Subject: A tilt table that steps the patient's legs

Hello,

We are a start-up of therapists and engineers. People who come out of intensive care often lie for weeks before anyone can stand them up. We want a wheeled robotic tilt table that brings them toward upright while it moves their legs in a stepping pattern. Three clinics are waiting for the first tables, so nothing may hang on slow tooling. After that we expect 40 a year.

Patients weigh up to 135 kg, with legs of 70 to 102 cm from hip to sole. The lying surface must come down to 600 mm for transfers and up to 750 mm for the therapist. It tilts from flat to at least 70 degrees, and the hips must extend at least 15 degrees past straight. Visitors as heavy as the patient will sit on the head end.

Each thigh should swing through at least 30 degrees, at up to 80 steps a minute, for six half-hour sessions a day. The drive must push through a brief spasm of 900 N at the thigh, yet the leg must move by hand with the power off. As a leg straightens, the heel should feel a load that can be set up to 450 N. If the mains fail, the patient must be flat within 45 seconds.

The table has to pass a 1.1 m door, weigh no more than 300 kg empty, and stand locked after one push of a foot. It runs from a 120 V, 15 A hospital socket, takes a bonding lead to DIN 42801 and must meet IEC 60601-1.

We can spend about 25,000 dollars on building each table. Our maker is a steel-furniture shop that welds well. It has no budget for moulds or press tools, and its lathe takes nothing longer than 700 mm.

# The design

**Three ways to carry one patient**

The patient lies on the pad, stands on the soles or hangs in a harness. Each case is 135 kg x 9.81, rounded up to 1,350 N. I count 105 kg on the pad and 15 kg at each thigh. A visitor on the head end sits about 1,900 mm from the tilt axis, which makes 1,350 N x 1.9 m = 2,565 N m before the frame is counted.

**Getting the feet off the floor**

An axis near the hips would balance the patient and need little torque. With the longest legs, though, the foot unit reaches nearly 1.3 m past the hips, so the axis would have to stand that high when upright. The tilt axis therefore goes near the foot end, 338 mm above the floor.

Even there, the longest leg setting puts the foot unit's nose about 500 mm footward, some 140 mm under the floor at 80 degrees. To clear the floor by 120 mm, the whole table must first rise about 260 mm.

Lifting columns don't fit. The frames and pad above them take 264 mm, which leaves 336 mm under a 600 mm surface. A single-stage column with 260 mm of stroke and 100 mm of overlap closes to 360 mm, and two-stage columns cost more.

Two welded levers, 430 mm long and joined by a coupling tube, fold flat between the base rails. They swing 47.5 degrees and rise 430 x (sin 12 + sin 35.5) = 339 mm, so the pad's top goes from 529 to 868 mm. One 10 kN bed actuator gives 1,400 N m. Lifting about 305 kg, patient included, takes 305 x 9.81 x 0.43 = 1,290 N m.

**Tilting from one end**

The tilt actuator, also 10 kN, works on a 236 mm arm when flat, for 2,360 N m. The patient asks 105 x 9.81 x 1.06 + 30 x 9.81 x 0.55 = 1,250 N m and the tilting frames about 980 more by estimate. That leaves 5%.

A visitor on the head end would overload it, so the flat back frame lies on two padded posts on the middle frame. An 80 x 50 x 4 torque tube spreads the actuator's moment into two 30 x 50 x 4 rails. Half of 2,230 N m on a section of 7,070 mm3 is about 160 MPa, against 355 for S355.

The back section hinges at the hips, where two small self-locking actuators extend it by 20 degrees.

**Stepping that a hand can still move**

Each thigh lies in a cuff on two parallel links, 165 mm long, that turn 70 degrees. The cuff travels 2 x 165 x sin 35 = 189 mm. About 270 mm from the hip, that is some 40 degrees of thigh.

At 80 steps a minute, a smooth full stroke peaks at 147 degrees a second, and the drive gives 156. A 15 kg leg asks 24 N m to hold and 4 to accelerate. The drive is rated at 44 N m at its best crank arm and 33 at its worst.

A gearmotor on the link would need about 260:1 and a 231 N m peak. Such a gearbox is dear and hard to turn backward. A sliding screw can lock altogether. I choose a 150 W motor, a 60:16 toothed belt and a 12 x 10 ball screw that pulls on a crank of the lower link. At peak the screw pulls 231 / 0.110 = 2,100 N. At the end of the stroke the arm shrinks to 83 mm, which still leaves 1,055 N at the cuff.

There is no brake. Without power a relay puts a resistor across the motor, and a raised leg sinks onto rubber buffers.

**A floor that pushes back**

A driven footplate would add two motors and amplifiers. Instead each sole hangs on an arm that swings 7 degrees against a tension spring. The spring stretches from 136 mm free to 199 mm, at about 6.1 N/mm, and pulls 384 N on a 450 mm lever. At the heel, 296 mm from the pivot, that is about 580 N. The therapist sets the load by leg length and reads it on a scale. The sole hinges at the toe, so the heel follows the rising thigh.

Leg length runs over 320 mm on two 30 mm rods. A self-locking screw jack, wound from either side, holds a standing patient without power. At 4 mm a turn it needs 80 turns from end to end, the price of leaving out a motor.

The harness hangs on a 12 mm bracket. Its bend sees 1,350 N x 150 mm on 2,160 mm3, or 94 MPa. Two steel loops on the back rails are the second load path.

**What a welding shop can make forty times**

At 40 a year, moulds and press tools never pay back. The frames are sawn tube and laser-cut S355 plate, MIG welded. Bores that must line up are reamed after welding, so the welder's pull doesn't matter. The deck is folded aluminium, which keeps weight off the lift. Drive blocks are milled. Heel cups, belt guards and the foot load's pointers are printed in PA12.

The pedal shaft is 770 mm long, too long for the lathe. It stays plain hexagon bar, and countersinks in the levers guide it in.

Actuators, castors, jack, motors, ball screws and power supplies are bought. All four castors lock from one hexagon shaft with a pedal on each side, through links inside the base tubes.

**Power across moving hinges**

A 1,000 VA isolating transformer feeds everything; tilting while stepping draws 650 W. The stop button opens two contactors in series for the thigh drives and two more for the table's actuators. Leads run up a lift lever with a loop of slack at each pivot, then through a clamp at the hip. The thigh drives' electronics ride in a closed steel case under the head end.

Interlocks hold the order of moves: lift before tilt past 35 degrees, tilt before hip extension, and the screen swung clear before any of them. Bolts that lock without power guard the screen and the handwheels.

**Building and mending it**

The base comes first, then the levers, middle frame, leg frame with its bench-built drives, back section, covers, foot unit and screen. The rear beam is reamed from its open ends before the side rails close them. A drive comes out on two swivel screws and two trunnion pins. A belt changes once its guard is off and the motor is slid back in its slots.

**Check against the brief**

- 135 kg patient: not shown. The actuators have only 5% (tilt) and 8% (lift) in hand. With 258 kg of parts instead of 225, lifting takes up to 338 x 9.81 x 0.42 / 0.145 = 9.6 kN of 10, but tilting 1,250 + 980 x 258 / 225 = 2,374 N m of 2,360. The frames must be weighed and, if they are that heavy, the tilt actuator made stronger too; both need a loaded test.
- Legs 70 to 102 cm: met, 70 cm plus 320 mm of travel.
- Surface 600 down, 750 up: met, 529 and 868 mm.
- Tilt 70 degrees: met, 80. Under 83 cm of leg a switch stops it at 72, because the crossbar would meet the lift lever.
- Hip extension 15 degrees: met, 20.
- Visitor on the head end: met by estimate, but thinly, on an empty table, where the lift actuator holds 8.7 kN, or up to 9.7 with the heavier parts; missed with a 135 kg patient lying on it too, when the lift actuator would hold (2,990 + 1,350) N x 0.42 m / 0.145 m = 12.6 kN against its 10. It must give way to an actuator rated at least a tenth above that, as the frames' weights are estimates. The cranks, lugs, pins and coupling tube must be worked out again too: with so much weight at the head end, the tube pulls harder than the actuator pushes. The tipping moment is largest with the surface up, when the levers have carried the seat 70 mm headward: 1,350 N x 0.56 m = 756 N m about the head wheels. By estimate the base, leg frame and foot unit alone hold (60 x 0.70 + 45 x 0.83 + 35 x 1.28) x 9.81 = 1,220 N m against it.
- Thigh swing 30 degrees: about 40 by calculation; to be tested on people.
- 80 steps a minute: met, 147 of 156 degrees a second.
- Six sessions a day: 7,200 strides for each leg; life to be tested.
- Spasm 900 N: narrowly missed by estimate. Of the 1,055 N at the worst end, up to 147 N carries the leg itself, which leaves about 908. The links, post and cuff weigh on the drive with roughly 1.7 kg, or 17 N, so about 890 remains. The motor's peak current must go up from 17 to 18 A, which its 20 A amplifier can give.
- Legs moved by hand: to be tested. A raised leg sinks at an estimated 35 degrees a second.
- Heel load 450 N: met, about 580 N.
- Flat in 45 s: 20/2 + 80/3 = 37 s at rated speed; to be tested on the battery.
- 1.1 m door: met, 965 mm with every castor swung outward and the screen parked.
- 300 kg: met by estimate. The budget is 225 kg, but the parts may add up to nearer 258.
- One push locks it: met, one pedal shaft turns the cams of all four castors.
- 120 V, 15 A: met, 650 / 120 = 5.4 A. The DIN 42801 pin is fitted.
- IEC 60601-1: to be tested.
- 40 a year, no moulds, 700 mm lathe: met, the longest turned part is a 682 mm rod.
- 25,000 dollars: not costed; the bought parts and the shop's hours must be priced before release. Bed actuators, lift levers, the hand-wound jack, sprung feet and tool-free parts serve it.

Two weak spots remain. Upright, the head end stands up to 2.76 m high, so low rooms are out. The control box must keep lift and tilt under a height set for the lowest ceiling the table is used beneath, as the head end could otherwise bring that ceiling down on the patient. This rule isn't among its interlocks yet and has to be added. It must reckon with straight hips, because closing extended hips lifts the head end. Even at the least lift that the interlock allows, 70 degrees of tilt takes 338 + 264 + 2,075 x sin 70 + 250 x cos 70 = 2,638 mm, so a ceiling lower than that ends the tilt sooner and misses the brief. The clinics have yet to be asked how high their rooms are. The seams round the torque tube get full fillets, or full butt welds in ground bevels where it lies flush with the rails and the beam, and still need a fatigue test.

I haven't yet put the stronger lift actuator, the parts to be worked out with it, the higher motor current or the ceiling rule into the model that follows. That holds up its release.

design.py (build123d, millimetres) builds the pieces and their assembly, and ends with product, the parts list, where each made piece names the folder of its shop programs. Its other words: bodies: what moves as one, the first standing still; joins: how the copies of a body hold; joints: a tree, each at 0 in the pose drawn; stops: copies that meet at the end of a range; loops: pins that close a linkage; couples: gears, screws, belts and cables; springs: their two ends; cables: drawn only; order: each copy with the way it comes from, and how far; show: about six seconds of the product at work; carries: the load of its use; yearly: how many are made in a year; spec: the ratings, loads, sizes and flows of such a product; drives: what moves each axis; tools: tool points with their payload. Part 1 of 6:

FILE: design.py
"""Robotic tilt table for early rehabilitation: lift, tilt, hip extension, two thigh drives and a sprung foot unit.

x runs across the table, y toward the head, z up; the origin lies on the floor under the tilt axis.
Of two copies, the first is on the patient's right (-x) and the second on the left. Places are (y, z) unless named otherwise.
"""
import math
from functools import cache

from build123d import *


# Tubes: width, height, wall
BASE_TUBE, FRAME_TUBE, SQUARE_TUBE = (30, 80, 3), (30, 50, 3), (40, 40, 3)
BEAM_TUBE, SIDE_TUBE, TORSION_TUBE, COUPLER_TUBE, SPINE_TUBE = (30, 70, 3), (80, 60, 3), (60, 40, 3), (25, 25, 2), (40, 20, 2)
MID_TUBE, TORQUE_TUBE = (30, 50, 4), (80, 50, 4)
PLUG_LIP, PLUG_DEPTH, PLUG_PRESS = 3, 6, 0.08

# Pivots: 20 mm pins in flanged bushes, 12 mm pins at the actuator eyes
PIVOT_D, PIVOT_HOLE, BUSH_SEAT, BUSH_FLANGE, BOSS_D, CAP_T, AXLE_LEAD = 20, 20.25, 23, 1.5, 34, 6, 1
BUSH_PRESS, PIN_PRESS = 0.06, 0.02  # a polymer bush and a pin are so much larger than their H7 seats
SHIM_T = 2  # where one welded frame turns in another, shim rings are picked to leave 0.5 of side play
SIDE_ROOM = BUSH_FLANGE + SHIM_T + 0.5
RIVET_NUT = {4: (6, 10), 5: (7, 12), 6: (9, 14)}  # thread: body, length
LOCK, LOCK_RISE, LOCK_BOLT, LOCK_STROKE, LOCK_GAP, LOCK_SCREW_Y = (36, 50, 34), 21, 10, 10, 2, (10, 40)  # the solenoid bolts of console and handwheels
EYE_D, EYE_W, LUG_T = 12, 26, 8
LUG_X = EYE_W / 2 + 0.5 + LUG_T / 2
PIN_SHIM = 1.5  # under each eye pin's clip, picked to suit the welded clevis
PIN_GRIP = 2 * LUG_X + LUG_T + PIN_SHIM + 0.5

# Base
BASE_Z, RAIL_X, RAIL_Y, RAIL_L = 220, 160, -20, 1520
STUB_Y, HEAD_Y, STUB_L = 37, 1455, 147
CROSS_Y = 855
OUTRIGGER_X, OUTRIGGER_Y, OUTRIGGER_L = 337, -360, 426
GUSSET_X, GUSSET_L, GUSSET_BAR, POST_SOCKET = 67, 85, 50, (300, 0)
GUSSET_CORNER = (OUTRIGGER_X - BASE_TUBE[0] / 2, STUB_Y - BASE_TUBE[0] / 2)
SOCKET_D, SOCKET_Z, SOCKET_L, STEM_D, STEM_SCREW_Z, END_PLATE_T = 40, 161, 105, 32, 172, 4
SOCKET_BORE = SOCKET_L - 9
FOOT_CASTOR = (OUTRIGGER_X + 15 + SOCKET_D / 2, -312)  # x, y
HEAD_CASTOR = (RAIL_X + 15 + STUB_L + END_PLATE_T + SOCKET_D / 2, HEAD_Y)  # x, y
WHEEL_D, TYRE_T, TRAIL, TWIN_X = 125, 7, 42, (21, 36)
CASTORS = [(-FOOT_CASTOR[0], FOOT_CASTOR[1], 0), (*FOOT_CASTOR, 0), (-HEAD_CASTOR[0], HEAD_Y, -63), (*HEAD_CASTOR, -63)]  # x, y, swivel
BRAKE_Z, HEX_AF, HEX_HOLE, PEDAL_X, PEDAL_ARM, PEDAL_SET = 238, 11, 13, 382, 110, 15
BRAKE_THROW, BRAKE_ARM, HEX_BROACH, HEX_MOUTH = 22, 35, HEX_AF + 0.05, 14
HEX_CORNERS, HEX_LEAD = HEX_AF / math.cos(math.radians(30)), 1.5
STUB_SHAFT_X = (RAIL_X - 19.5, OUTRIGGER_X + 19.5)
CASTOR_SHAFT_X = (OUTRIGGER_X - 19.5, FOOT_CASTOR[0] + SOCKET_D / 2 + 4.5)
CONTROL_Y, BATTERY_Y, TRANSFORMER_Y, UNIT_PITCH, UNIT_Z, UNIT_T = 475, 775, 1075, 250, 243, 62  # all hang on the left rail
TOROID_D, TOROID_T, TOROID_Z = 170, 80, 175
CONTACTOR_Y, CONTACTOR_PITCH = 1320, 130
UNIT_SCREW_Y = [y + s * pitch / 2 for y, pitch in (*[(y, UNIT_PITCH) for y in (CONTROL_Y, BATTERY_Y, TRANSFORMER_Y)], (CONTACTOR_Y, CONTACTOR_PITCH)) for s in (-1, 1)]
INLET_Y = (1278, 1328)

# Lift
LEVER_X, LEVER_L, LEVER_DIP, LEVER_NOSE, LEVER_TAIL, LIFT_SWING = 95, 430, 12, 33, 30, 47.5
LEVER_PIVOT, LEVER_PITCH = (341, BASE_Z), 1019
CRANK_TUBE, CRANK_TUBE_X, CRANK_PIN, COUPLER_X, LIFT_ANCHOR = (22, -105), 104, (31, -147), 58, (812, 150)
EYE_L, FOOT_END_X, HEAD_END_X, ROUND_WALL = 32, 180, 111, 6
DOUBLER, LEVER_BOSS_D, LEVER_SPIGOT, LEVER_SHOULDER, LEVER_THREAD = (120, 70, 10), 40, 10, 50, 18
LEVER_BOSS_X = LEVER_X + EYE_L / 2 + SIDE_ROOM
LEVER_BOSS_L = RAIL_X - BASE_TUBE[0] / 2 - LEVER_BOSS_X
COUPLER_EYE, COUPLER_SEAT = (16, 29, 30), 14  # nose, tail, height

# Middle frame
MID_X, MID_Z, MID_Y, MID_L, BEAM_X = 194, 290, 22, 1298, 131
HANGER_T, HANGER_X, BEAM_Z = 12, 215, MID_Z - (TORQUE_TUBE[1] + BEAM_TUBE[1]) / 2
HANGER_TAIL = 260  # the foot hanger tapers out along the rail
HEAD_HANGER_X, HANGER_BOSS_L = HEAD_END_X + SIDE_ROOM + HANGER_T / 2, HANGER_X - HANGER_T / 2 - FOOT_END_X - SIDE_ROOM
REST_POST_D, REST_PAD = 25, (30, 10)  # pad: diameter, height
TILT, TILT_RANGE = (0, 338), 80
TILT_ANCHOR, TILT_EYE = (140, 140), (690, 365)

# Leg frame
SIDE_X, SIDE_Z, SIDE_Y, SIDE_L = 222, 418, 22, 764
FRONT_CROSS, REAR_CROSS, TILT_EYE_X = (82, 368), (766, 408), 164
ROD_D, ROD_Z, LEG_TRAVEL, SHORT_LEG = 30, 421, 320, 130
ROD_L, ROD_STOP_D = 682, 42  # its stop meets the rear guide 2 beyond the jack's travel
GUIDE_Y, GUIDE_L, GUIDE_SCREW_X = (47, 200), 50, 26
GUIDE_BORE, GUIDE_POCKET, GUIDE_PLAY, GUIDE_FLOAT = ROD_D + 0.25, 12, 1, 2  # play in the rail's raw bore; float of the left rod to each side
HANDWHEEL, HANDWHEEL_D, HANDWHEEL_X, HANDLE_ANGLE, SHAFT_D = (140, 399), 160, 306, -43, 12
JACK_LEAD, JACK_FOOT, JACK_HOLES = 4, 378, (26, 20)
JACK_EYE_Y, JACK_EYE_T, JACK_LINK_L, JACK_LINK_T = 88, 12, 60, 4
JACK_GRIP = JACK_EYE_T + 2 * JACK_LINK_T + 0.6
LOCK_X, LOCK_WHEEL_D, LOCK_WHEEL_T, LOCK_NOTCHES = -70, 56, 12, 6
DECK_Z, DECK_T, DECK_Y, DECK_STEP, DECK_END, DECK_X = 448, 3, 12, 130, 725, (265, 294)
WELL_Y, WELL_X, SPINE_X, FLAP_ANGLE = 400, 198, 27, 35
SPINE_Y, SPINE_SCREW_Y = 510, 716
COVER_X, COVER_T, RIM_W, RIM_SCREW_X, RIM_SCREW_Y, COVER_SCREW = 298, 1.5, 35, 280.5, (161, 701), (606, 350)
COVER_NOSE, COVER_KEEL, COVER_HEEL = (-35, DECK_Z, 72), (212, 217, 42), (815, 262)
PLUMB, PLUMB_L, PLUMB_T, QUADRANT_R, QUADRANT_T = (740, 384), 27, 2, 38, 1.5
TILT_TICKS = [(-a, PLUMB_L + 1, PLUMB_L + (5 if a % 10 else 9)) for a in range(0, 91, 5)]  # angle, from radius, to radius
CALF_Y, CALF_T, CALF_SCREW_X, BUCKLE_AT = 230, 20, 45, (250, 490)
DECK_SCREWS = [(SIDE_X + GUIDE_SCREW_X, GUIDE_Y[0]), *[(RIM_SCREW_X, y) for y in RIM_SCREW_Y]]
LEG_SWITCH_X, LEG_SWITCH_PITCH, LEG_SWITCH_GAP, LEG_SWITCH_SPACER = 75, 18, 4, 20
TILT_AXLE_X = (TILT_EYE_X - EYE_L / 2 - SIDE_ROOM, HANGER_X - HANGER_T / 2)
TAB_X, FRONT_CROSS_X = SIDE_X + SIDE_TUBE[0] / 2 - 8, SIDE_X + SIDE_TUBE[0] / 2 - 5
STANDOFF_L = COVER_X - TAB_X - LUG_T / 2
JACK_TAIL = 30 + LEG_TRAVEL

# Thigh drives
THIGH_X, LINK_L, LINK_T, LINK_X, CHEEK_X, CHEEK_T = 120, 165, 6, 19, 27.5, 8
LINK_W = 2 * LINK_X + LINK_T
CHEEK_FACE = CHEEK_X + CHEEK_T / 2
UPPER_PIVOT, LOWER_PIVOT = (715, 425), (705, 390)
LINK_POSE, LINK_RANGE = (10, -15), (-15, 55)
LINK_CRANK, SWIVEL = (38, -103), (572, 292)
PLATE_FACES, MOTOR_FACE, MOTOR_STEP, MOTOR_DROP, GUIDE_ROD_Z, END_PLATE_Y = (-25, 9), -20, 37, 59.3, 27, 218  # along the screw from the swivel
SCREW_LEAD, BELT_Y, PULLEY_D = 10, -37.5, (56.5, 14.5)  # 60 and 16 teeth of 3 mm pitch
BELT_TAKE_UP, PILOT_SLOT, MOTOR_SLOT = 0.8, 15.5, 3.4  # the motor slides away from the screw, in slots of these widths, to tension the belt
NUT_HOLES, RETAINER_HOLES, MOTOR_HOLES, GUARD_SCREW, END_SEAT = (8, 14), (15, 15), 7.8, (17, -76), 18.99
POT_HOLES, SWITCH_Y, SWITCH_NOSE = [(18, 0), (-18, 0)], (73, 217), 12
TRUNNION_THREAD, TRUNNION_KEY, LINK_SHAFT_D, LANDING_L = (6, 7.5, 1.5), (4, 3), 9.96, 9  # thread: size, length, run-out; key: size, depth
THRUST_SEAT = 17.96  # the retainer clamps the 18 mm bearing pair
POST_W, PLUNGER, POST_LEAN, POST_ENDS, GREASE_Z = 30, (-38, 52), 20, (-85, 10), -66  # the last two along the stem, from the plunger
CUFF_RISE, CUFF_R, CUFF_W, CUFF_FLAT, CUFF_POSE = 24, 66, 36, 19, (-25, 0)
CUFF_T, CUFF_BRACKET_T, CUFF_RIVET_X, WEBBING_T = 2.5, 3, 7, 3
FELT_D, FELT_T, FELT_GAP = 20, 2, 1.7  # a felt washer on each side of the track wipes it, and keeps the empty cuff from running down it
CUFF_GRIP = POST_W + 2 * (FELT_GAP + CUFF_BRACKET_T) + 0.2
CUFF_X = CUFF_FLAT + CUFF_R + CUFF_T / 2
CUFF_STEM_D, CUFF_STEM_END, STEM_PITCH, STEM_HOLES, STEM_GRIP, PLUNGER_D, PLUNGER_STROKE = 16, -100, 22, 4, 14, 6, 6
CUFF_SWING, CUFF_SLIDE, ROLLER_D, TRACK_R, TRACK_FOOT = 25, 32, 12, 11, 23  # swing and slide to each side
ROLLER_Z, CUFF_STEM_RUN = POST_ENDS[1] + 0.5 + TRACK_FOOT, CUFF_STEM_D - 0.06
RING_X, RING_RIVET_Z, RING_BAR_Z, STRAP_W, STRAP_T = CUFF_X + CUFF_T, CUFF_R + 22, CUFF_R + 50, 50, 2
STRAP_LEG, STRAP_RUN, TAPE = 4, [(-RING_X + 4, CUFF_R + 80), (36, CUFF_R + 52), (RING_X - 4, CUFF_R + 84)], (90, 3, 14)  # tape: length, thickness, start
SENSOR_BOX_X, SENSOR_SCREW_X = 55, 18

# Back section
HIP, HIP_RANGE, HIP_LEVER_X, HIP_LEVER_T, HIP_BOLTS = (765, 420), 20, 286, 12, ((-86, -226), (-88, -185))
HIP_EYE, HIP_ANCHOR, HIP_DRIVE_X, HIP_STROKE = (677, 272), (370, 340), 237, 55
HIP_BOSS_HOLE, HIP_SPIGOT, HIP_SHOULDER, HIP_THREAD, HORN_SLEEVE = 25, 12, 30, 16, (10, 22)
HIP_BOSS_X, HORN_X = HIP_LEVER_X - HIP_LEVER_T / 2 - SIDE_ROOM, HIP_LEVER_X - HIP_LEVER_T
HIP_BOSS_L, HORN_FACE = HIP_BOSS_X - SIDE_X - SIDE_TUBE[0] / 2, HORN_X - HIP_LEVER_T / 2
HIP_STUD_L = HORN_FACE - HIP_DRIVE_X - EYE_W / 2 - 0.3
BACK_X, BACK_Z, BACK_Y, BACK_L, BACK_CROSS_Y = 260, 436, 820, 1120, (850, 1535, 1920)
BOARD_Z, BOARD_T, FOAM_T, PAD_TOP, PAD_R = 456, 12, 20, 529, 26
PAD_EDGE = [(335, 712, 30), (406, 1560, 1500), (402, 2060, 250)]  # x, y, radius
PAD_SCREW_Y, HEAD_ANCHOR, ANCHOR_PLATE, ANCHOR_PITCH = (960, 1400, 1915), (2063, 560), (44, 56, 5), 34
HEAD_BRACKET_T, HEAD_BRACKET_W, HARNESS_LOOP_Y = 12, 90, 1480
CLAMP_Y, CLAMP_T, CLAMP_H, CLAMP_SCREW_X, CLAMP_SQUEEZE = 940, 12, 16, (-130, 0, 130), 0.15
CLAMPED = {"right motor": (-110, 6), "right sensors": (-90, 7), "earth": (22, 3), "monitor": (34, 7), "stop button": (46, 5), "mains": (58, 7), "table data": (69, 5), "left sensors": (92, 7), "left motor": (110, 6)}  # x, diameter
CASE_X, CASE_Y, CASE_L, CASE_Z, CASE_T, CASE_SCREWS = 245, 1728, 344, 290, 1.5, (BACK_X, 110)
LID_T, LID_LIP, LID_SCREW_X, LID_SCREW_DROP, CORNER_TAB = 1, 18, 170, 9, 16
VENT_W, VENT_Y, VENT_Z = 2, range(48, 145, 8), (25, 105)  # 38 or more from any mains terminal
CASE_H = BACK_Z - SQUARE_TUBE[1] / 2 - LID_T - CASE_Z
# In the case, from its middle: x, y, width, length, height
SERVO_SUPPLY, LOGIC_SUPPLY, CHOPPER = (-185, 50, 105, 218, 63), (180, 78, 97, 159, 38), (-185, -112, 94, 41, 35)
AMPLIFIERS, COMPUTER, MOTOR_BRAKE = [(-65, 68, 103, 180, 26), (55, 68, 103, 180, 26)], (160, -75, 150, 100, 45), (185, -148, 90, 36, 30)
CONTACTOR, CONTACTOR_X, CONTACTOR_Z = (0, 0, 45, 58, 57), (-65, 55), 76  # on the head wall, over the amplifiers
PCB_AT, PCB_SIZE, PCB_HOLES, PCB_LIFT, GLAND_X, GLAND_Z = (-25, -90), (160, 100), [(x, y) for x in (-74, 0, 74) for y in (-44, 44)], 10, range(-140, 141, 40), 75
PCB_T = 1.6
PCB_PLUGS = {"right sensors": (-50, -42), "stop button": (-14, -42), "contactor 1": (12, -42), "contactor 2": (26.5, -42), "left sensors": (48, -42),
             "supply on": (-60, 42), "right amplifier": (-38, 42), "computer": (-14, 42), "left amplifier": (32, 42), "24 V": (58, 42), "motor brake": (68, -24)}

# Foot unit; the arm's sizes are taken from its pivot, along and across the leaning arm
CROSSBAR_Y, CROSSBAR_T, CARRIAGE_Z, CARRIAGE_T, CARRIAGE_X, CARRIAGE_END, CARRIAGE_BAY = -150, 15, 433, 8, 178, 167, 72
JACK_LUG_Y = JACK_EYE_Y - JACK_LINK_L
CARRIAGE_WING, ROD_SCREW_SEAT, UPRIGHT_EDGE = (200, -30), (17, 10), 2  # the plate's wide end: x, y; counterbore: diameter, depth
UPRIGHT_T, UPRIGHT_SCREW_Y, FOOT_PIVOT, FOOT_X, FOOT_LEAN, FOOT_SWING = 30, (-116, -78, -40), (12, 872), 140, 8, 7
ARM_WALL, BLOCK_GAP, STUD_THREAD, SPRING_COILS, SPRING_FREE, POINTER_FLAT = 2.5, 0.5, 13, 24, 136, 17.5
BALL_D, NECK_D, BALL_MOUTH, BALL_RELIEF, ANKLE_SWING, JAW_SCREW = 30, 14, 11, 15, 8, (-14, -281)
ARM_D, ARM_Y, ARM_DROP, ARM_BEND_R, ARM_END, TIP_END, TIP_D = 25, -112, 22, 50, -312, -450, 22
HUB_D, HUB_L, HUB_BOSS_D, HUB_BOSS_TOP, SLEEVE_D, SLEEVE_X, AXLE_X = 52, 44, 18, 32, 40, (64, 172), (62, 174)
STUB_Z, ANKLE, CLAMP, CHEEK_SCREW, BLOCK_W, FOOT_CHEEK_T, CLAMP_SLEEVE_L = -254, (-14, -254), (-11, -139), (16, -262), 56, 4, 62
CARRIER_Y, CARRIER_W, SOLE_Y, SOLE_T, TOE_HINGE, HEEL_Z, DAMPER_Z = (38, 54), 112, 64, 5, (46, -80), -340, -296
HEEL_LIFT, DAMPER, LOAD_CELL, CELL_RECESS, CELL_LEAD_Z = 30, (30, 15), (20, 4.5, 1), (34, 6), -303  # diameter, height (and the cell's button)
STUB_SCREW_Y = 36
STUB_REACH, HUB_STUD, ANKLE_STUD, CUP_X = 46, 14, 125, 64
CARRIER_SCREWS, RATCHET_Z, CUP_SCREW_Z = [(-BLOCK_W / 4, z) for z in (-160, -240)], -308, (-215, -262)
ARM_START = SLEEVE_D / 2 + 0.5
ARM_PIN_Z = ARM_END + 14
STUD_L = ANKLE[0] - ARM_Y - STUB_REACH
CUP_FLOOR = SOLE_Y + SOLE_T
STRAP_SEATS, RIVET_PITCH = [((CUP_FLOOR + 20, -222), 14), ((CUP_FLOOR + 20, -274), -8)], 22  # place, lean
SCALE_Y, SCALE_L = SIDE_Y - CROSSBAR_Y - CROSSBAR_T - 6, LEG_TRAVEL + 12
SCALE_TICKS = [(-3.5, 0.5 if k % 5 else 3.5, 6 + 10 * k) for k in range(LEG_TRAVEL // 10 + 1)]  # from x, to x, y
LOAD_SCALE, LOAD_SCALE_L = (189, -112), 76  # x, y
LOAD_TICKS = [(-3.5, 0.5 if k % 2 else 3.5, 13 + 5 * k) for k in range(11)]
REST_PIN_Z, SPRING_Z, SPRING_L, SPRING_D, SPRING_WIRE = -423.5, 422, 144, 30, 4
SPRING_EYE, SPRING_EYE_HOLE, SPRING_EYE_L, SPRING_EYE_REACH, SPRING_LUG_T, WINDOW_END = 18, 8, 30, 20.5, 6, 13
BUFFER_Y, BUFFER_X, BUFFER_T, BUFFER_PITCH, POINTER_Y, POINTER_SCREW_X = -122, 127, 15, 58, -82, 26

# Console
CONSOLE_X, CONSOLE_ARM_Z, CONSOLE_Y, CONSOLE_D, CONSOLE_WALL, CONDUIT_CLIP_Y = -300, 302, -436, 45, 2.5, (-165, -300)
MONITOR, MONITOR_AT, MONITOR_TILT, VESA, PENDANT_Y = (296, 250, 55), (-294, -455, 1066), 20, 75, 152
CONSOLE_ARM, CONDUIT_RISE, GROMMET_DROP, MONITOR_PLATE_T, GLASS, GLASS_BED = (45, 20), 88, 42, 4, (236, 186), 10
COIL_R, COIL_WIRE, COIL_TURNS, COIL_L = 10, 5, 21, 262
CONSOLE_SWING, STOP_PLATE_T, STOP_PEG, PIN_SQUARE, PIN_SQUARE_L, DISC_SPRING = 120, 8, (10, 10), 15, 11, (20.4, 40, 1.8)  # peg: diameter, length; spring: bore, diameter, fitted height
CONSOLE_CLEAR, CAM_R = 30, 60
HAND_CONTROL_Z, HAND_CONTROL_TURN = 940, 35
CONSOLE_FOOT = CONSOLE_ARM_Z + CONSOLE_ARM[1]
PLUG_AT = (197, -50, 240)

# Earth bonds: x, y, z of a stud's foot on the base, the middle frame, the leg frame and the back frame
BONDS = [(RAIL_X - BASE_TUBE[0] / 2, 890, 235), (60, STUB_Y + BEAM_TUBE[0] / 2, 235), (150, FRONT_CROSS[0] + SQUARE_TUBE[0] / 2, FRONT_CROSS[1]), (60, BACK_CROSS_Y[1] - SQUARE_TUBE[0] / 2, BACK_Z)]
CASE_BOND, LID_BOND = (40, -155), (100, -145)  # x, y in the case

X, Y, Z = Vector(1, 0, 0), Vector(0, 1, 0), Vector(0, 0, 1)
ADD, CUT, SIDES, THROUGH = Mode.ADD, Mode.SUBTRACT, (-1, 1), 2000
PITCH = {3: 0.5, 4: 0.7, 5: 0.8, 6: 1, 8: 1.25, 10: 1.5, 12: 1.75, 16: 2}


# Sketches

def drawn(path):
    """A face from rows of (start, middle, end) of arcs, joined by straight lines; a sharp corner is a row of one point."""
    with BuildSketch() as sketch:
        with BuildLine():
            for row, after in zip(path, path[1:] + path[:1]):
                if len(row) == 3:
                    ThreePointArc(*row)
                if (row[-1] - after[0]).length > 1e-6:
                    Line(row[-1], after[0])
        make_face()
    return sketch.sketch


def outline(*corners):
    """A polygon through (u, v) or, with a rounded corner, (u, v, radius)."""
    points, path = [Vector(c[0], c[1]) for c in corners], []
    for k, (corner, point) in enumerate(zip(corners, points)):
        if len(corner) < 3 or not corner[2]:
            path.append((point,))
            continue
        a, b = (points[k - 1] - point).normalized(), (points[(k + 1) % len(points)] - point).normalized()
        half = math.acos(a.dot(b)) / 2
        reach, rise = corner[2] / math.tan(half), corner[2] / math.sin(half) - corner[2]
        path.append((point + a * reach, point + (a + b).normalized() * rise, point + b * reach))
    return drawn(path)


def mirrored(*half):
    """An outline that is symmetric about u = 0, from its right half."""
    return outline(*half, *[(-c[0], *c[1:]) for c in reversed(half) if c[0]])


def around(*circles):
    """The taut outline round circles (u, v, radius), anticlockwise; radius 0 is a corner."""
    normals = [math.atan2(b[1] - a[1], b[0] - a[0]) - math.acos((a[2] - b[2]) / math.dist(a[:2], b[:2])) for a, b in zip(circles, circles[1:] + circles[:1])]
    path = []
    for (u, v, r), start, end in zip(circles, normals[-1:] + normals[:-1], normals):
        sweep_angle = (end - start) % math.tau
        path.append(tuple(Vector(u + r * math.cos(start + sweep_angle * f), v + r * math.sin(start + sweep_angle * f)) for f in ((0, 0.5, 1) if r else (0,))))
    return drawn(path)


def strip(t, *corners):
    """The section of a bent sheet of thickness t, about a middle line through (u, v) or (u, v, inside radius)."""
    points = [Vector(c[0], c[1]) for c in corners]
    ways = [(b - a).normalized() for a, b in zip(points, points[1:])]
    faces = {1: [], -1: []}
    for corner, point, a, b in zip(corners, points, ways[:1] + ways, ways + ways[-1:]):
        mitre = Z.cross(a + b) / (1 + a.dot(b))
        for hand, rows in faces.items():
            place = point + mitre * (hand * t / 2)
            rows.append((place.X, place.Y, corner[2] + t * (a.cross(b).Z * hand < 0) if len(corner) > 2 else 0))
    return outline(*faces[-1], *reversed(faces[1]))


def rect(u0, u1, v0, v1, r=0):
    return outline((u0, v0, r), (u1, v0, r), (u1, v1, r), (u0, v1, r))


def oblong(w, h, r=0):
    return rect(-w / 2, w / 2, -h / 2, h / 2, r)


def disc(d, u=0, v=0):
    with BuildSketch() as sketch:
        with Locations((u, v)):
            Circle(d / 2)
    return sketch.sketch


def hexagon(across_flats, turn=0):
    with BuildSketch() as sketch:
        RegularPolygon(across_flats / 2, 6, major_radius=False, rotation=turn)
    return sketch.sketch


# Features, added to the part that is being built

def side(sketch, x0, x1, mode=ADD):
    """Extrudes a (y, z) sketch across the table."""
    extrude(Plane.YZ.offset(x0) * sketch, x1 - x0, dir=X, mode=mode)


def front(sketch, y0, y1, mode=ADD):
    """Extrudes an (x, z) sketch along the table."""
    extrude(Plane.XZ.offset(-y0) * sketch, y1 - y0, dir=Y, mode=mode)


def plan(sketch, z0, z1, mode=ADD):
    """Extrudes an (x, y) sketch upward."""
    extrude(Plane.XY.offset(z0) * sketch, z1 - z0, dir=Z, mode=mode)


def rod(at, way, d, length, mode=ADD):
    extrude(Plane(at, z_dir=way) * disc(d), length, dir=way, mode=mode)


def turned(*corners, at=(0, 0, 0), way=Z, mode=ADD):
    """Revolves a (radius, height) outline."""
    revolve(Plane(at, z_dir=way).location * (Plane.XZ * outline(*corners)), Axis(at, way), mode=mode)


def hole(at, way, d, depth=THROUGH, sink=0, point=False):
    """A hole from its mouth, with a 90 degree countersink of diameter sink; it may end in the drill's point."""
    mouth = [(sink / 2, 0), (d / 2, (sink - d) / 2)] if sink else [(d / 2, 0)]
    turned((0, 0), *mouth, (d / 2, depth), (0, depth + 0.3 * d * point), at=at, way=way, mode=CUT)


def cross_holes(d, *places):
    """Through holes along x."""
    for y, z in places:
        rod((-THROUGH / 2, y, z), X, d, THROUGH, CUT)


def box_tube(section, along, start, end):
    w, h, wall = section
    along(oblong(w, h, wall), start, end)
    along(oblong(w - 2 * wall, h - 2 * wall), start, end, CUT)


def plate(sketch, t):
    """A plate that stands along the table, about x = 0."""
    side(sketch, -t / 2, t / 2)


def sleeve(d, bore, length, lead=0.5):
    """A turned sleeve from z = 0, with lead-ins."""
    r, i = d / 2, bore / 2
    turned((i + lead, 0), (r - 0.5, 0), (r, 0.5), (r, length - 0.5), (r - 0.5, length), (i + lead, length), (i, length - lead), (i, lead))


def lead_ins(d, length, lead):
    """Chamfers both ends of a bar that lies about x = 0; d is taken over its corners."""
    for s in SIDES:
        turned((d / 2 - lead, 0), (d / 2 + 1, -lead - 1), (d / 2 + 1, 0), at=(s * length / 2, 0, 0), way=X * s, mode=CUT)


def four(a, b):
    return [(i * a, j * b) for j in SIDES for i in SIDES]


# Places

def less(a, b):
    return (a[0] - b[0], a[1] - b[1])


def swung(point, angle, origin=(0, 0)):
    """A (y, z) point turned about x, and taken from origin."""
    c, s = math.cos(math.radians(angle)), math.sin(math.radians(angle))
    return (origin[0] + point[0] * c - point[1] * s, origin[1] + point[0] * s + point[1] * c)


def on(x, y, z, way=Z):
    """A place whose z axis points along way: for screws, the way that the head faces."""
    return Plane((x, y, z), x_dir=Y if abs(way.X) > 0.9 else X, z_dir=way).location


def hinged(x, point, angle=0):
    return Pos(x, *point) * Rot(angle, 0, 0)


def aimed(x, a, b):
    """A place at a whose y axis points at b."""
    return hinged(x, a, math.degrees(math.atan2(b[1] - a[1], b[0] - a[0])))


LEVER_PIVOTS = [(LEVER_PIVOT[0] + k * LEVER_PITCH, BASE_Z) for k in (0, 1)]
LEVERS = [hinged(0, pivot, LEVER_DIP) for pivot in LEVER_PIVOTS]
LEVER_ENDS = [swung((-LEVER_L, 0), LEVER_DIP, pivot) for pivot in LEVER_PIVOTS]
CRANK_PINS = [swung(CRANK_PIN, LEVER_DIP, pivot) for pivot in LEVER_PIVOTS]
LIFT_SPAN, TILT_SPAN, HIP_SPAN = math.dist(LIFT_ANCHOR, CRANK_PINS[0]), math.dist(TILT_EYE, TILT_ANCHOR), math.dist(HIP_ANCHOR, HIP_EYE)
MID_CROSS_Y = (MID_Y + TORQUE_TUBE[0] / 2, round(LEVER_ENDS[1][0]), MID_Y + MID_L - 40)
BRAKE_PIN = swung((0, -BRAKE_ARM), BRAKE_THROW, (0, BRAKE_Z))
THIGHS = [s * THIGH_X for s in SIDES]
LOWER_LINKS = [hinged(x, LOWER_PIVOT, -a) for x, a in zip(THIGHS, LINK_POSE)]
UPPER_LINKS = [hinged(x, UPPER_PIVOT, -a) for x, a in zip(THIGHS, LINK_POSE)]
LOWER_PIN = less(LOWER_PIVOT, UPPER_PIVOT)
POST_PINS = [swung((-LINK_L, 0), -a, UPPER_PIVOT) for a in LINK_POSE]
POSTS = [hinged(x, pin) for x, pin in zip(THIGHS, POST_PINS)]
STEM = hinged(0, PLUNGER, -POST_LEAN)
STEMS = [post * STEM for post in POSTS]
TRACKS = [stem * Pos(0, 0, ROLLER_Z) for stem in STEMS]
CUFFS = [track * Rot(a + POST_LEAN, 0, 0) for track, a in zip(TRACKS, CUFF_POSE)]
TRUNNIONS = [swung(LINK_CRANK, -a, LOWER_PIVOT) for a in LINK_POSE]
DRIVES = [aimed(x, SWIVEL, pin) for x, pin in zip(THIGHS, TRUNNIONS)]
NUTS = [drive * Pos(0, math.dist(SWIVEL, pin), 0) for drive, pin in zip(DRIVES, TRUNNIONS)]
FEET = [hinged(s * FOOT_X, FOOT_PIVOT, FOOT_LEAN) for s in SIDES]
REST_Y = swung((ARM_Y, REST_PIN_Z), FOOT_LEAN, FOOT_PIVOT)[0] + 3
SPRING_HOLE_Z = (SPRING_Z - swung((ARM_Y, 0), FOOT_LEAN, FOOT_PIVOT)[1]) / math.cos(math.radians(FOOT_LEAN))
SPRING_Y = swung((ARM_Y, SPRING_HOLE_Z), FOOT_LEAN, FOOT_PIVOT)[0] + SPRING_EYE_REACH + SPRING_EYE_HOLE / 2
SPRING_LUG_Y = SPRING_Y + SPRING_L
SCREEN = Pos(*MONITOR_AT) * Rot(MONITOR_TILT, 0, 0)
POST_TOP = (SCREEN * Pos(0, 0, -MONITOR[2] - MONITOR_PLATE_T)).position
CONSOLE_L = POST_TOP.Z + (CONSOLE_Y - POST_TOP.Y) * math.tan(math.radians(MONITOR_TILT)) - CONSOLE_FOOT
STRAP_RIVETS = [swung((0, s * RIVET_PITCH / 2), lean, place) for place, lean in STRAP_SEATS for s in SIDES]
CASE = Pos(0, CASE_Y, CASE_Z)
CASE_UNITS = [SERVO_SUPPLY, LOGIC_SUPPLY, CHOPPER, *AMPLIFIERS, COMPUTER, MOTOR_BRAKE]
CONTACTORS = [on(x, CASE_L / 2 - CASE_T, CONTACTOR_Z, -Y) for x in CONTACTOR_X]
LID_SCREWS = [on(x, y, CASE_H - LID_SCREW_DROP, Y * math.copysign(1, y)) for x, y in four(LID_SCREW_X, CASE_L / 2)]


def unit_holes(unit):
    return [(s * (unit[2] / 2 - 12), s * (unit[3] / 2 - 12)) for s in SIDES]


# Standard parts

@cache
def make_screw(kind, d, length):
    """ISO 4762 cap, ISO 7380 button, ISO 10642 countersunk or ISO 4026 set screw."""
    r, key = d / 2, {3: 2, 4: 2.5, 5: 3, 6: 4, 8: 5, 10: 6}[d]
    if kind == "cap":
        head, top, key = {3: 5.5, 4: 7, 5: 8.5, 6: 10, 8: 13, 10: 16}[d] / 2, d, {3: 2.5, 4: 3, 5: 4, 6: 5, 8: 6, 10: 8}[d]
        crown = [(r, 0), (head, 0), (head, 0.9 * d), (head - 0.1 * d, d)]
    elif kind == "button":
        head, top = {3: 5.7, 4: 7.6, 5: 9.5, 6: 10.5, 8: 14, 10: 17.5}[d] / 2, 0.55 * d
        crown = [(r, 0), (head, 0), (head, 0.08 * d), (0.8 * head, 0.33 * d), (0.47 * head, top)]
    elif kind == "sunk":
        top, crown = 0, [(r, -0.62 * d), (1.12 * d, 0)]
    else:
        top, crown, key = 0, [(r, 0)], d / 2
    with BuildPart() as part:
        turned((0, -length), (0.8 * r, -length), (r, 0.1 * d - length), *crown, (0, top))
        plan(hexagon(key), top - 0.4 * d, top, CUT)
    return part.part


@cache
def make_shoulder_screw(d, grip, thread, reach, head_d, head_h):
    with BuildPart() as part:
        turned((0, -grip - reach), (thread / 2, -grip - reach), (thread / 2, -grip), (d / 2, -grip), (d / 2, 0), (head_d / 2, 0), (head_d / 2, head_h - 1), (head_d / 2 - 1, head_h), (0, head_h))
        plan(hexagon(thread * 0.625), head_h * 0.4, head_h, CUT)
    return part.part


def make_shoulder_bolt(d, grip, thread, reach, across_flats, head_h):
    with BuildPart() as part:
        turned((0, -grip - reach), (thread / 2, -grip - reach), (thread / 2, -grip), (d / 2, -grip), (d / 2, 0), (0, 0))
        plan(hexagon(across_flats), 0, head_h)
    return part.part


@cache
def make_nut(d, across_flats, height):
    with BuildPart() as part:
        plan(hexagon(across_flats), 0, height)
        hole((0, 0, 0), Z, d)
    return part.part


@cache
def make_nylon_nut(d):
    """ISO 10511."""
    across_flats, height, top = {3: (5.5, 2.4, 4), 4: (7, 3.2, 5), 5: (8, 4.7, 6.2), 6: (10, 5.2, 7), 8: (13, 6.8, 9.2), 10: (16, 8.4, 11.4)}[d]
    with BuildPart() as part:
        plan(hexagon(across_flats), 0, height)
        turned((0, height), (0.47 * across_flats, height), (0.4 * across_flats, top), (0, top))
        hole((0, 0, 0), Z, d)
    return part.part


@cache
def make_ring(bore, d, length):
    """A washer, spacer, pin, plain bush or bearing ring, from z = 0."""
    with BuildPart() as part:
        turned((bore / 2, 0), (d / 2, 0), (d / 2, length), (bore / 2, length))
    return part.part


def make_grooved_pin(d, length):
    return make_ring(0, d + PIN_PRESS, length)  # its three ridges, which bite 0.1 deep, are left plain


@cache
def make_rivet_nut(d):
    """A flush blind rivet nut, its face at z = 0."""
    body, length = RIVET_NUT[d]
    with BuildPart() as part:
        turned((d / 2, -length), (body / 2, -length), (body / 2, 0), (d / 2, 0))  # its fold behind the wall is left plain
    return part.part


@cache
def make_stud(d, length):
    """A weld stud on its 2 mm foot."""
    with BuildPart() as part:
        turned((0, 0), (d, 0), (d, 2), (d / 2, 2), (d / 2, length), (0, length))
    return part.part


@cache
def make_flanged(bore, d, length, flange_d, flange_t):
    """A flanged bush, clinch nut or tee nut: the flange stands on z = 0, the shank points down."""
    with BuildPart() as part:
        turned((bore / 2, -length), (d / 2, -length), (d / 2, 0), (flange_d / 2, 0), (flange_d / 2, flange_t), (bore / 2, flange_t))
    return part.part


@cache
def make_rivet(d, grip):
    r, head = d / 2, 0.875 * d
    with BuildPart() as part:
        turned((0, -grip - 0.6 * d), (0.6 * head, -grip - 0.45 * d), (head, -grip), (r, -grip), (r, 0), (head, 0), (0.6 * head, 0.45 * d), (0, 0.6 * d))
    return part.part


@cache
def make_e_clip(groove, d, t):
    with BuildPart() as part:
        turned((groove / 2, 0), (d / 2, 0), (d / 2, t), (groove / 2, t))
        plan(outline((0, -0.42 * groove), (d / 2, -0.46 * groove), (d / 2, 0.46 * groove), (0, 0.42 * groove)), 0, t, CUT)
    return part.part


@cache
def make_tube_plug(section):
    w, h, wall = section
    with BuildPart() as part:
        plan(oblong(w, h, wall), 0, PLUG_LIP)
        chamfer(part.edges().group_by(Axis.Z)[-1], 1)
        plan(oblong(w - 2 * wall + PLUG_PRESS, h - 2 * wall + PLUG_PRESS), -PLUG_DEPTH, 0)
        plan(oblong(w - 2 * wall - 3, h - 2 * wall - 3), -PLUG_DEPTH, 0, CUT)
    return part.part


def make_round_plug(d, bore):
    with BuildPart() as part:
        turned((0, 0), (bore / 2 - 1.5, 0), (bore / 2 - 1.5, -PLUG_DEPTH), (bore / 2, -PLUG_DEPTH), (bore / 2, 0), (d / 2, 0), (d / 2, PLUG_LIP, 1), (0, PLUG_LIP))
    return part.part


@cache
def make_dome_cap(d):
    """A push-on cap for the 11 mm brake hexagon."""
    with BuildPart() as part:
        turned((0, 0), (d / 2, 0), (d / 2, 6.5, 5), (0, 8))
        plan(hexagon(HEX_AF - PLUG_PRESS), 0, 4, CUT)
    return part.part

@cache
def make_clamp_lever(stud):
    """An adjustable clamping lever with an M8 stud; the handle points along y."""
    with BuildPart() as part:
        turned((0, -stud), (4, -stud), (4, 0), (7, 0), (7, 7), (9.5, 8), (8.5, 30, 2), (0, 30))
        side(outline((0, 15), (35, 27, 60), (70, 30), (76, 27, 2), (78, 37, 3), (35, 37, 90), (0, 28)), -5, 5)
        hole((0, 0, 30), -Z, 10, 2)
        rod((0, 0, 28), Z, 9, 1.8)
        plan(hexagon(4), 26, 30, CUT)
    return part.part


@cache
def make_gland():
    with BuildPart() as part:
        turned((5, -8), (8, -8), (8, 0), (7.6, 0), (7.6, 5.5), (10.6, 5.5), (10.6, 20), (7.6, 25), (5, 25))
        plan(hexagon(19), 0, 3.5)
        hole((0, 0, -8), Z, 10)
    return part.part


def make_lock_solenoid():
    """A spring pushes its bolt out along -y, and the coil draws it in; a switch inside sees the bolt fully out."""
    w, length, h = LOCK
    with BuildPart() as part:
        front(rect(-w / 2, w / 2, -LOCK_RISE, h - LOCK_RISE, 3), 0, length)
        hole((0, 0, 0), Y, LOCK_BOLT + 0.1, length - 10)
        for y in LOCK_SCREW_Y:
            hole((0, y, -LOCK_RISE), Z, 6, 14)
    return part.part


def make_lock_bolt():
    r, tip = LOCK_BOLT / 2, 0.5 - LOCK_GAP
    with BuildPart() as part:
        turned((0, tip), (r - 1, tip), (r, tip + 1), (r, LOCK[1] - 10), (0, LOCK[1] - 10), way=Y)
    return part.part


# Base

def base_rail():
    box_tube(BASE_TUBE, front, 0, RAIL_L)
    cross_holes(HEX_HOLE, *[(y - RAIL_Y, BRAKE_Z - BASE_Z) for y in (STUB_Y, HEAD_Y)])


def make_right_base_rail():
    with BuildPart() as part:
        base_rail()
        for y in INLET_Y:
            hole((0, y - RAIL_Y, -BASE_TUBE[1] / 2), Z, RIVET_NUT[5][0], BASE_TUBE[2])
    return part.part


def make_left_base_rail():
    with BuildPart() as part:
        base_rail()
        for y in UNIT_SCREW_Y:
            hole((BASE_TUBE[0] / 2, y - RAIL_Y, UNIT_Z - BASE_Z), -X, RIVET_NUT[6][0], BASE_TUBE[2])
    return part.part


def make_cross_tube(section, length):
    """A plain length of tube across the table."""
    with BuildPart() as part:
        box_tube(section, side, -length / 2, length / 2)
    return part.part


def make_base_stub():
    return make_cross_tube(BASE_TUBE, STUB_L)


def make_base_cross_tube():
    return make_cross_tube(BASE_TUBE, 2 * RAIL_X - BASE_TUBE[0])


def make_outrigger():
    with BuildPart() as part:
        box_tube(BASE_TUBE, front, 0, OUTRIGGER_L)
        cross_holes(HEX_HOLE, *[(y - OUTRIGGER_Y, BRAKE_Z - BASE_Z) for y in (FOOT_CASTOR[1], STUB_Y)])
    return part.part


def make_gusset():
    """Mitred from 80 x 50 bar, which runs along x; it braces the outrigger and takes the console's pin."""
    span = math.hypot(GUSSET_X, GUSSET_L)
    with BuildPart() as part:
        plan(outline((0, 0), (span, 0), (span - GUSSET_BAR * GUSSET_X / GUSSET_L, GUSSET_BAR), (GUSSET_BAR * GUSSET_L / GUSSET_X, GUSSET_BAR)), -40, 40)
        x, y = POST_SOCKET[0] - GUSSET_CORNER[0], POST_SOCKET[1] - GUSSET_CORNER[1] + GUSSET_L
        hole(((y * GUSSET_L - x * GUSSET_X) / span, (y * GUSSET_X + x * GUSSET_L) / span, 40), -Z, BUSH_SEAT)
    return part.part


def make_stub_end_plate():
    with BuildPart() as part:
        plate(oblong(*BASE_TUBE), END_PLATE_T)
        cross_holes(HEX_HOLE + 1, (0, BRAKE_Z - BASE_Z))
    return part.part


def make_castor_socket():
    """Takes a 32 mm central-lock castor stem."""
    r, i = SOCKET_D / 2, STEM_D / 2 + 0.125
    with BuildPart() as part:
        turned((i + 0.5, 0), (r, 0), (r, SOCKET_L - 2), (r - 2, SOCKET_L), (0, SOCKET_L), (0, SOCKET_BORE), (i, SOCKET_BORE), (i, 0.5))
        cross_holes(HEX_HOLE, (0, BRAKE_Z - SOCKET_Z))
        hole((0, -r, STEM_SCREW_Z - SOCKET_Z), Y, 6.6)
    return part.part


def make_lever_doubler():
    """Welded all round on the rail, it spreads the lever boss's moment to the rail's top and bottom walls."""
    with BuildPart() as part:
        plate(oblong(*DOUBLER[:2], 10), DOUBLER[2])
        cross_holes(LEVER_BOSS_D + 0.2, (0, 0))
    return part.part


def make_lever_boss():
    """The bolt's shoulder is let into it."""
    with BuildPart() as part:
        sleeve(LEVER_BOSS_D, 16, LEVER_BOSS_L)
        hole((0, 0, LEVER_BOSS_L), -Z, PIVOT_D, LEVER_SPIGOT, PIVOT_D + 1)
    return part.part


def make_lift_lug():
    y, z = CROSS_Y - BASE_TUBE[0] / 2 - LIFT_ANCHOR[0], BASE_Z - BASE_TUBE[1] / 2 - LIFT_ANCHOR[1]
    with BuildPart() as part:
        plate(outline((-15, -15, 15), (16, -15, 15), (y + 26, z - 8), (y + 26, z), (y, z), (y, z + 72), (y - 8, z + 72), (-15, 12, 15)), LUG_T)
        cross_holes(EYE_D, (0, 0))
    return part.part


def make_castor_stem():
    top = SOCKET_Z + SOCKET_L - 11
    with BuildPart() as part:
        turned((0, 110), (10, 110), (10, 150), (25, 150), (25, SOCKET_Z, 2), (STEM_D / 2, SOCKET_Z), (STEM_D / 2, top), (0, top))
        cross_holes(18.2, (0, BRAKE_Z))
        side(outline((0, BRAKE_Z), *[swung((0, -16), a, (0, BRAKE_Z)) for a in (-BRAKE_THROW - 10, 0, BRAKE_THROW + 10)]), -4, 4, CUT)
        for s in SIDES:
            hole((0, s * STEM_D / 2, STEM_SCREW_Z), Y * -s, 6, 12)
    return part.part


def make_castor_cam():
    with BuildPart() as part:
        plate(disc(18), 22)
        plate(outline((0, 0), swung((0, -14), -10), swung((0, -14), 10)), 7)
        side(hexagon(HEX_AF + 0.1), -11, 11, CUT)
    return part.part


def make_castor_fork():
    axle = (TRAIL, WHEEL_D / 2)
    with BuildPart() as part:
        turned((0, 52), (17, 52, 12), (25, 118, 60), (25, 149.8), (0, 149.8))
        plate(disc(WHEEL_D - 6, *axle), 2 * TWIN_X[0])
        for s in SIDES:
            rod((s * (TWIN_X[0] - 0.5), *axle), X * s, WHEEL_D + 3, 20, CUT)
        hole((0, 0, 150), -Z, 20.1, 40.2)
        cross_holes(12.1, axle)
    return part.part


def make_castor_wheel():
    r = WHEEL_D / 2 - TYRE_T
    with BuildPart() as part:
        rod((-TWIN_X[0], 0, 0), X, 12, 2 * TWIN_X[0])
        for s in SIDES:
            turned((0, TWIN_X[0]), (r, TWIN_X[0]), (r, TWIN_X[1], 2), (0, TWIN_X[1]), way=X * s)
            face = sorted((s * TWIN_X[1], s * (TWIN_X[1] - 1)))
            side(around((0, 0, 12), (-34, 0, 12)), *face, CUT)
            side(around((0, 0, 10), (-34, 0, 10)), *face)
    return part.part


def make_castor_tyre():
    with BuildPart() as part:
        turned((WHEEL_D / 2 - TYRE_T, 0), (WHEEL_D / 2, 0, 3), (WHEEL_D / 2, TWIN_X[1] - TWIN_X[0], 4), (WHEEL_D / 2 - TYRE_T, TWIN_X[1] - TWIN_X[0]))
    return part.part


def brake_shaft(length):
    plate(hexagon(HEX_AF), length)
    lead_ins(HEX_CORNERS, length, HEX_LEAD)


def make_pedal_shaft():
    """Too long for the lathe, it is led in by the levers' countersinks alone."""
    with BuildPart() as part:
        plate(hexagon(HEX_AF), 2 * PEDAL_X + 6)
        for s in SIDES:
            hole((s * (PEDAL_X + 3), 0, 0), X * -s, 6, 16)
    return part.part


def make_stub_shaft():
    with BuildPart() as part:
        brake_shaft(STUB_SHAFT_X[1] - STUB_SHAFT_X[0])
    return part.part


def make_castor_shaft():
    with BuildPart() as part:
        brake_shaft(CASTOR_SHAFT_X[1] - CASTOR_SHAFT_X[0])
    return part.part


def make_brake_lever():
    """It lies 60 mm or less inside the rail's open end, where the fitter holds it for its shaft before the plug goes in."""
    with BuildPart() as part:
        plate(around((0, 0, 12), (0, -BRAKE_ARM, 8)), 12)
        for s in SIDES:
            hole((s * 6, 0, 0), X * -s, HEX_AF, 6, HEX_MOUTH)
        side(hexagon(HEX_BROACH), -6, 6, CUT)
        cross_holes(6, (0, -BRAKE_ARM))
    return part.part


def make_brake_link(span):
    with BuildPart() as part:
        front(oblong(10, 12), -7, span + 7)
        cross_holes(6.2, (0, 0), (span, 0))
    return part.part


def make_long_brake_link():
    return make_brake_link(HEAD_Y - STUB_Y)


def make_short_brake_link():
    return make_brake_link(STUB_Y - FOOT_CASTOR[1])


def make_pedal_bar():
    with BuildPart() as part:
        plate(outline((-PEDAL_ARM, -5, 3), (0, -15, 40), (PEDAL_ARM, -5, 3), (PEDAL_ARM, 7, 3), (0, 15, 40), (-PEDAL_ARM, 7, 3)), 6)
        side(hexagon(HEX_AF + 0.2, -PEDAL_SET), -3, 3, CUT)
    return part.part


def make_pedal_pad():
    with BuildPart() as part:
        plan(outline((0, -18), (42, -18, 8), (42, 18, 8), (0, 18)), -2, 2)
    return part.part


def make_earth_stud():
    """A potential equalisation pin to DIN 42801."""
    with BuildPart() as part:
        turned((0, 0), (7, 0), (7, 5), (3, 5), (3, 18, 1), (0, 18))
    return part.part


@cache
def make_ring_lug(d):
    """The crimped eye of an earth lead; its barrel points along y."""
    with BuildPart() as part:
        plan(around((0, 0, d), (0, 14, 2.5)), 0, 0.8)
        rod((0, 12, 2.5), Y, 5, 10)
        hole((0, 0, 0), Z, d + 0.4)
    return part.part


def make_supply_unit(drum, pitch=UNIT_PITCH):
    """The actuators' control box, its battery, their contactor box or the cased toroidal transformer, on a flange that lies against the rail."""
    half = pitch / 2
    with BuildPart() as part:
        side(rect(-half - 12, half + 12, -60, 12, 8), 0, 4)
        side(disc(TOROID_D, 0, TOROID_Z - UNIT_Z) if drum else rect(-half + 14, half - 14, -100, 12, 10), 0, TOROID_T if drum else UNIT_T)
        fillet(part.edges().group_by(Axis.X)[-1], 6)
        cross_holes(6.6, (-half, 0), (half, 0))
    return part.part


def make_lock_shelf():
    """Welded on the back of the base stub; the console's bolt hangs under it."""
    with BuildPart() as part:
        plan(outline((-LOCK[0] / 2, STUB_Y + BASE_TUBE[0] / 2 - CAM_R - LOCK_GAP), (LOCK[0] / 2, STUB_Y + BASE_TUBE[0] / 2 - CAM_R - LOCK_GAP), (LOCK[0] / 2, LOCK[1], 4), (-LOCK[0] / 2, LOCK[1], 4)), 0, LUG_T)
        for y in LOCK_SCREW_Y:
            hole((0, y, 0), Z, 6.6)
    return part.part


def make_inlet_box():
    half = (INLET_Y[1] - INLET_Y[0]) / 2
    with BuildPart() as part:
        plan(rect(-15, 42, -half - 14, half + 14, 5), -78, 0)
        for s in SIDES:
            hole((0, s * half, 0), -Z, 5.5)
            hole((0, s * half, -4), -Z, 12)
        front(rect(12, 38, -68, -48, 3), half + 2, half + 14, CUT)
        front(rect(15, 35, -40, -14, 2), half + 14, half + 18)
    return part.part


# Lift levers

def make_lever_arm():
    with BuildPart() as part:
        box_tube(FRAME_TUBE, front, -LEVER_L - LEVER_NOSE, LEVER_TAIL)
        cross_holes(BOSS_D, (0, 0), (-LEVER_L, 0))
    return part.part


def make_pivot_eye():
    with BuildPart() as part:
        sleeve(BOSS_D - 0.1, BUSH_SEAT, EYE_L)
    return part.part


def make_round_tube(half, seats):
    with BuildPart() as part:
        plate(disc(BOSS_D), 2 * half)
        cross_holes(BOSS_D - 2 * ROUND_WALL, (0, 0))
        for s in SIDES * seats:
            hole((s * half, 0, 0), X * -s, BUSH_SEAT, 18)
    return part.part


def make_foot_end_tube():
    return make_round_tube(FOOT_END_X, True)


def make_head_end_tube():
    return make_round_tube(HEAD_END_X, True)


def make_crank_tube():
    return make_round_tube(CRANK_TUBE_X, False)


def make_crank_plate():
    top = -FRAME_TUBE[1] / 2
    with BuildPart() as part:
        plate(around((LEVER_TAIL - 4, top, 0), (-110, top, 0), (*CRANK_TUBE, 28)), 10)
        cross_holes(BOSS_D + 0.2, CRANK_TUBE)
    return part.part


def make_crank_lug():
    with BuildPart() as part:
        plate(around((0, 0, 26), (*less(CRANK_PIN, CRANK_TUBE), 14)), LUG_T)
        cross_holes(BOSS_D + 0.2, (0, 0))
        cross_holes(EYE_D, less(CRANK_PIN, CRANK_TUBE))
    return part.part


def make_coupler():
    with BuildPart() as part:
        box_tube(COUPLER_TUBE, front, COUPLER_EYE[1], LEVER_PITCH - COUPLER_EYE[1])
    return part.part


def make_coupler_eye():
    """Welded on the coupler's end; the bush is as long as the tube is wide."""
    nose, tail, height = COUPLER_EYE
    with BuildPart() as part:
        plate(rect(-nose, tail, -height / 2, height / 2), EYE_W)
        hole((EYE_W / 2, 0, 0), -X, COUPLER_SEAT, sink=COUPLER_SEAT + 1)
    return part.part


def make_clevis_pin(d, grip, groove, groove_w):
    """A headed pin, grooved for a DIN 6799 clip; the shank points down."""
    r, end = d / 2 - 0.04, -grip - groove_w - 2.5
    with BuildPart() as part:
        turned((0, end), (r - 0.8, end), (r, end + 0.8), (r, -grip - groove_w), (groove / 2, -grip - groove_w), (groove / 2, -grip), (r, -grip), (r, 0), (d / 2 + 2.5, 0), (d / 2 + 2.5, 2.5), (d / 2 + 2, 3), (0, 3))
    return part.part


def make_eye_pin():
    return make_clevis_pin(EYE_D, PIN_GRIP, 9, 1.15)


def make_actuator_case(closed, motor):
    """Gearbox, motor and outer tube of a bed actuator, from its rear eye along y; without a motor's way, the small one with its motor inside."""
    w, h, tube = (76, 78, 52) if motor else (46, 66, 38)
    with BuildPart() as part:
        front(oblong(w, h, 14), 26, 118)
        fillet(part.edges().group_by(Axis.Y)[0] + part.edges().group_by(Axis.Y)[-1], 6)
        plate(around((0, 0, 13), (30, 0, 13)), EYE_W)
        rod((0, 118, 0), Y, tube, closed - 152)
        if motor:
            turned((0, 0), (31, 0), (31, 140, 8), (0, 140), at=(0, 66, 0), way=motor)
            extrude(Plane(Vector(0, 66, 0) + motor * 140, z_dir=motor) * hexagon(6), -10, mode=CUT)  # a 6 mm key winds the actuator down by hand
        hole((0, closed - 34, 0), -Y, 25.2, closed - 134)
        cross_holes(EYE_D, (0, 0))
    return part.part


def make_actuator_rod(closed):
    with BuildPart() as part:
        rod((0, -16, 0), -Y, 25, closed - 120)
        plate(around((0, 0, 13), (-18, 0, 13)), EYE_W)
        cross_holes(EYE_D, (0, 0))
    return part.part


# Middle frame

def make_middle_rail():
    with BuildPart() as part:
        box_tube(MID_TUBE, front, 0, MID_L)
    return part.part


def make_middle_cross_tube():
    return make_cross_tube(FRAME_TUBE, 2 * MID_X - FRAME_TUBE[0])


def make_torque_tube():
    """It brings the tilt actuator's moment from the front beam to both rails."""
    return make_cross_tube(TORQUE_TUBE, 2 * MID_X - MID_TUBE[0])


def make_front_beam():
    return make_cross_tube(BEAM_TUBE, 2 * BEAM_X)
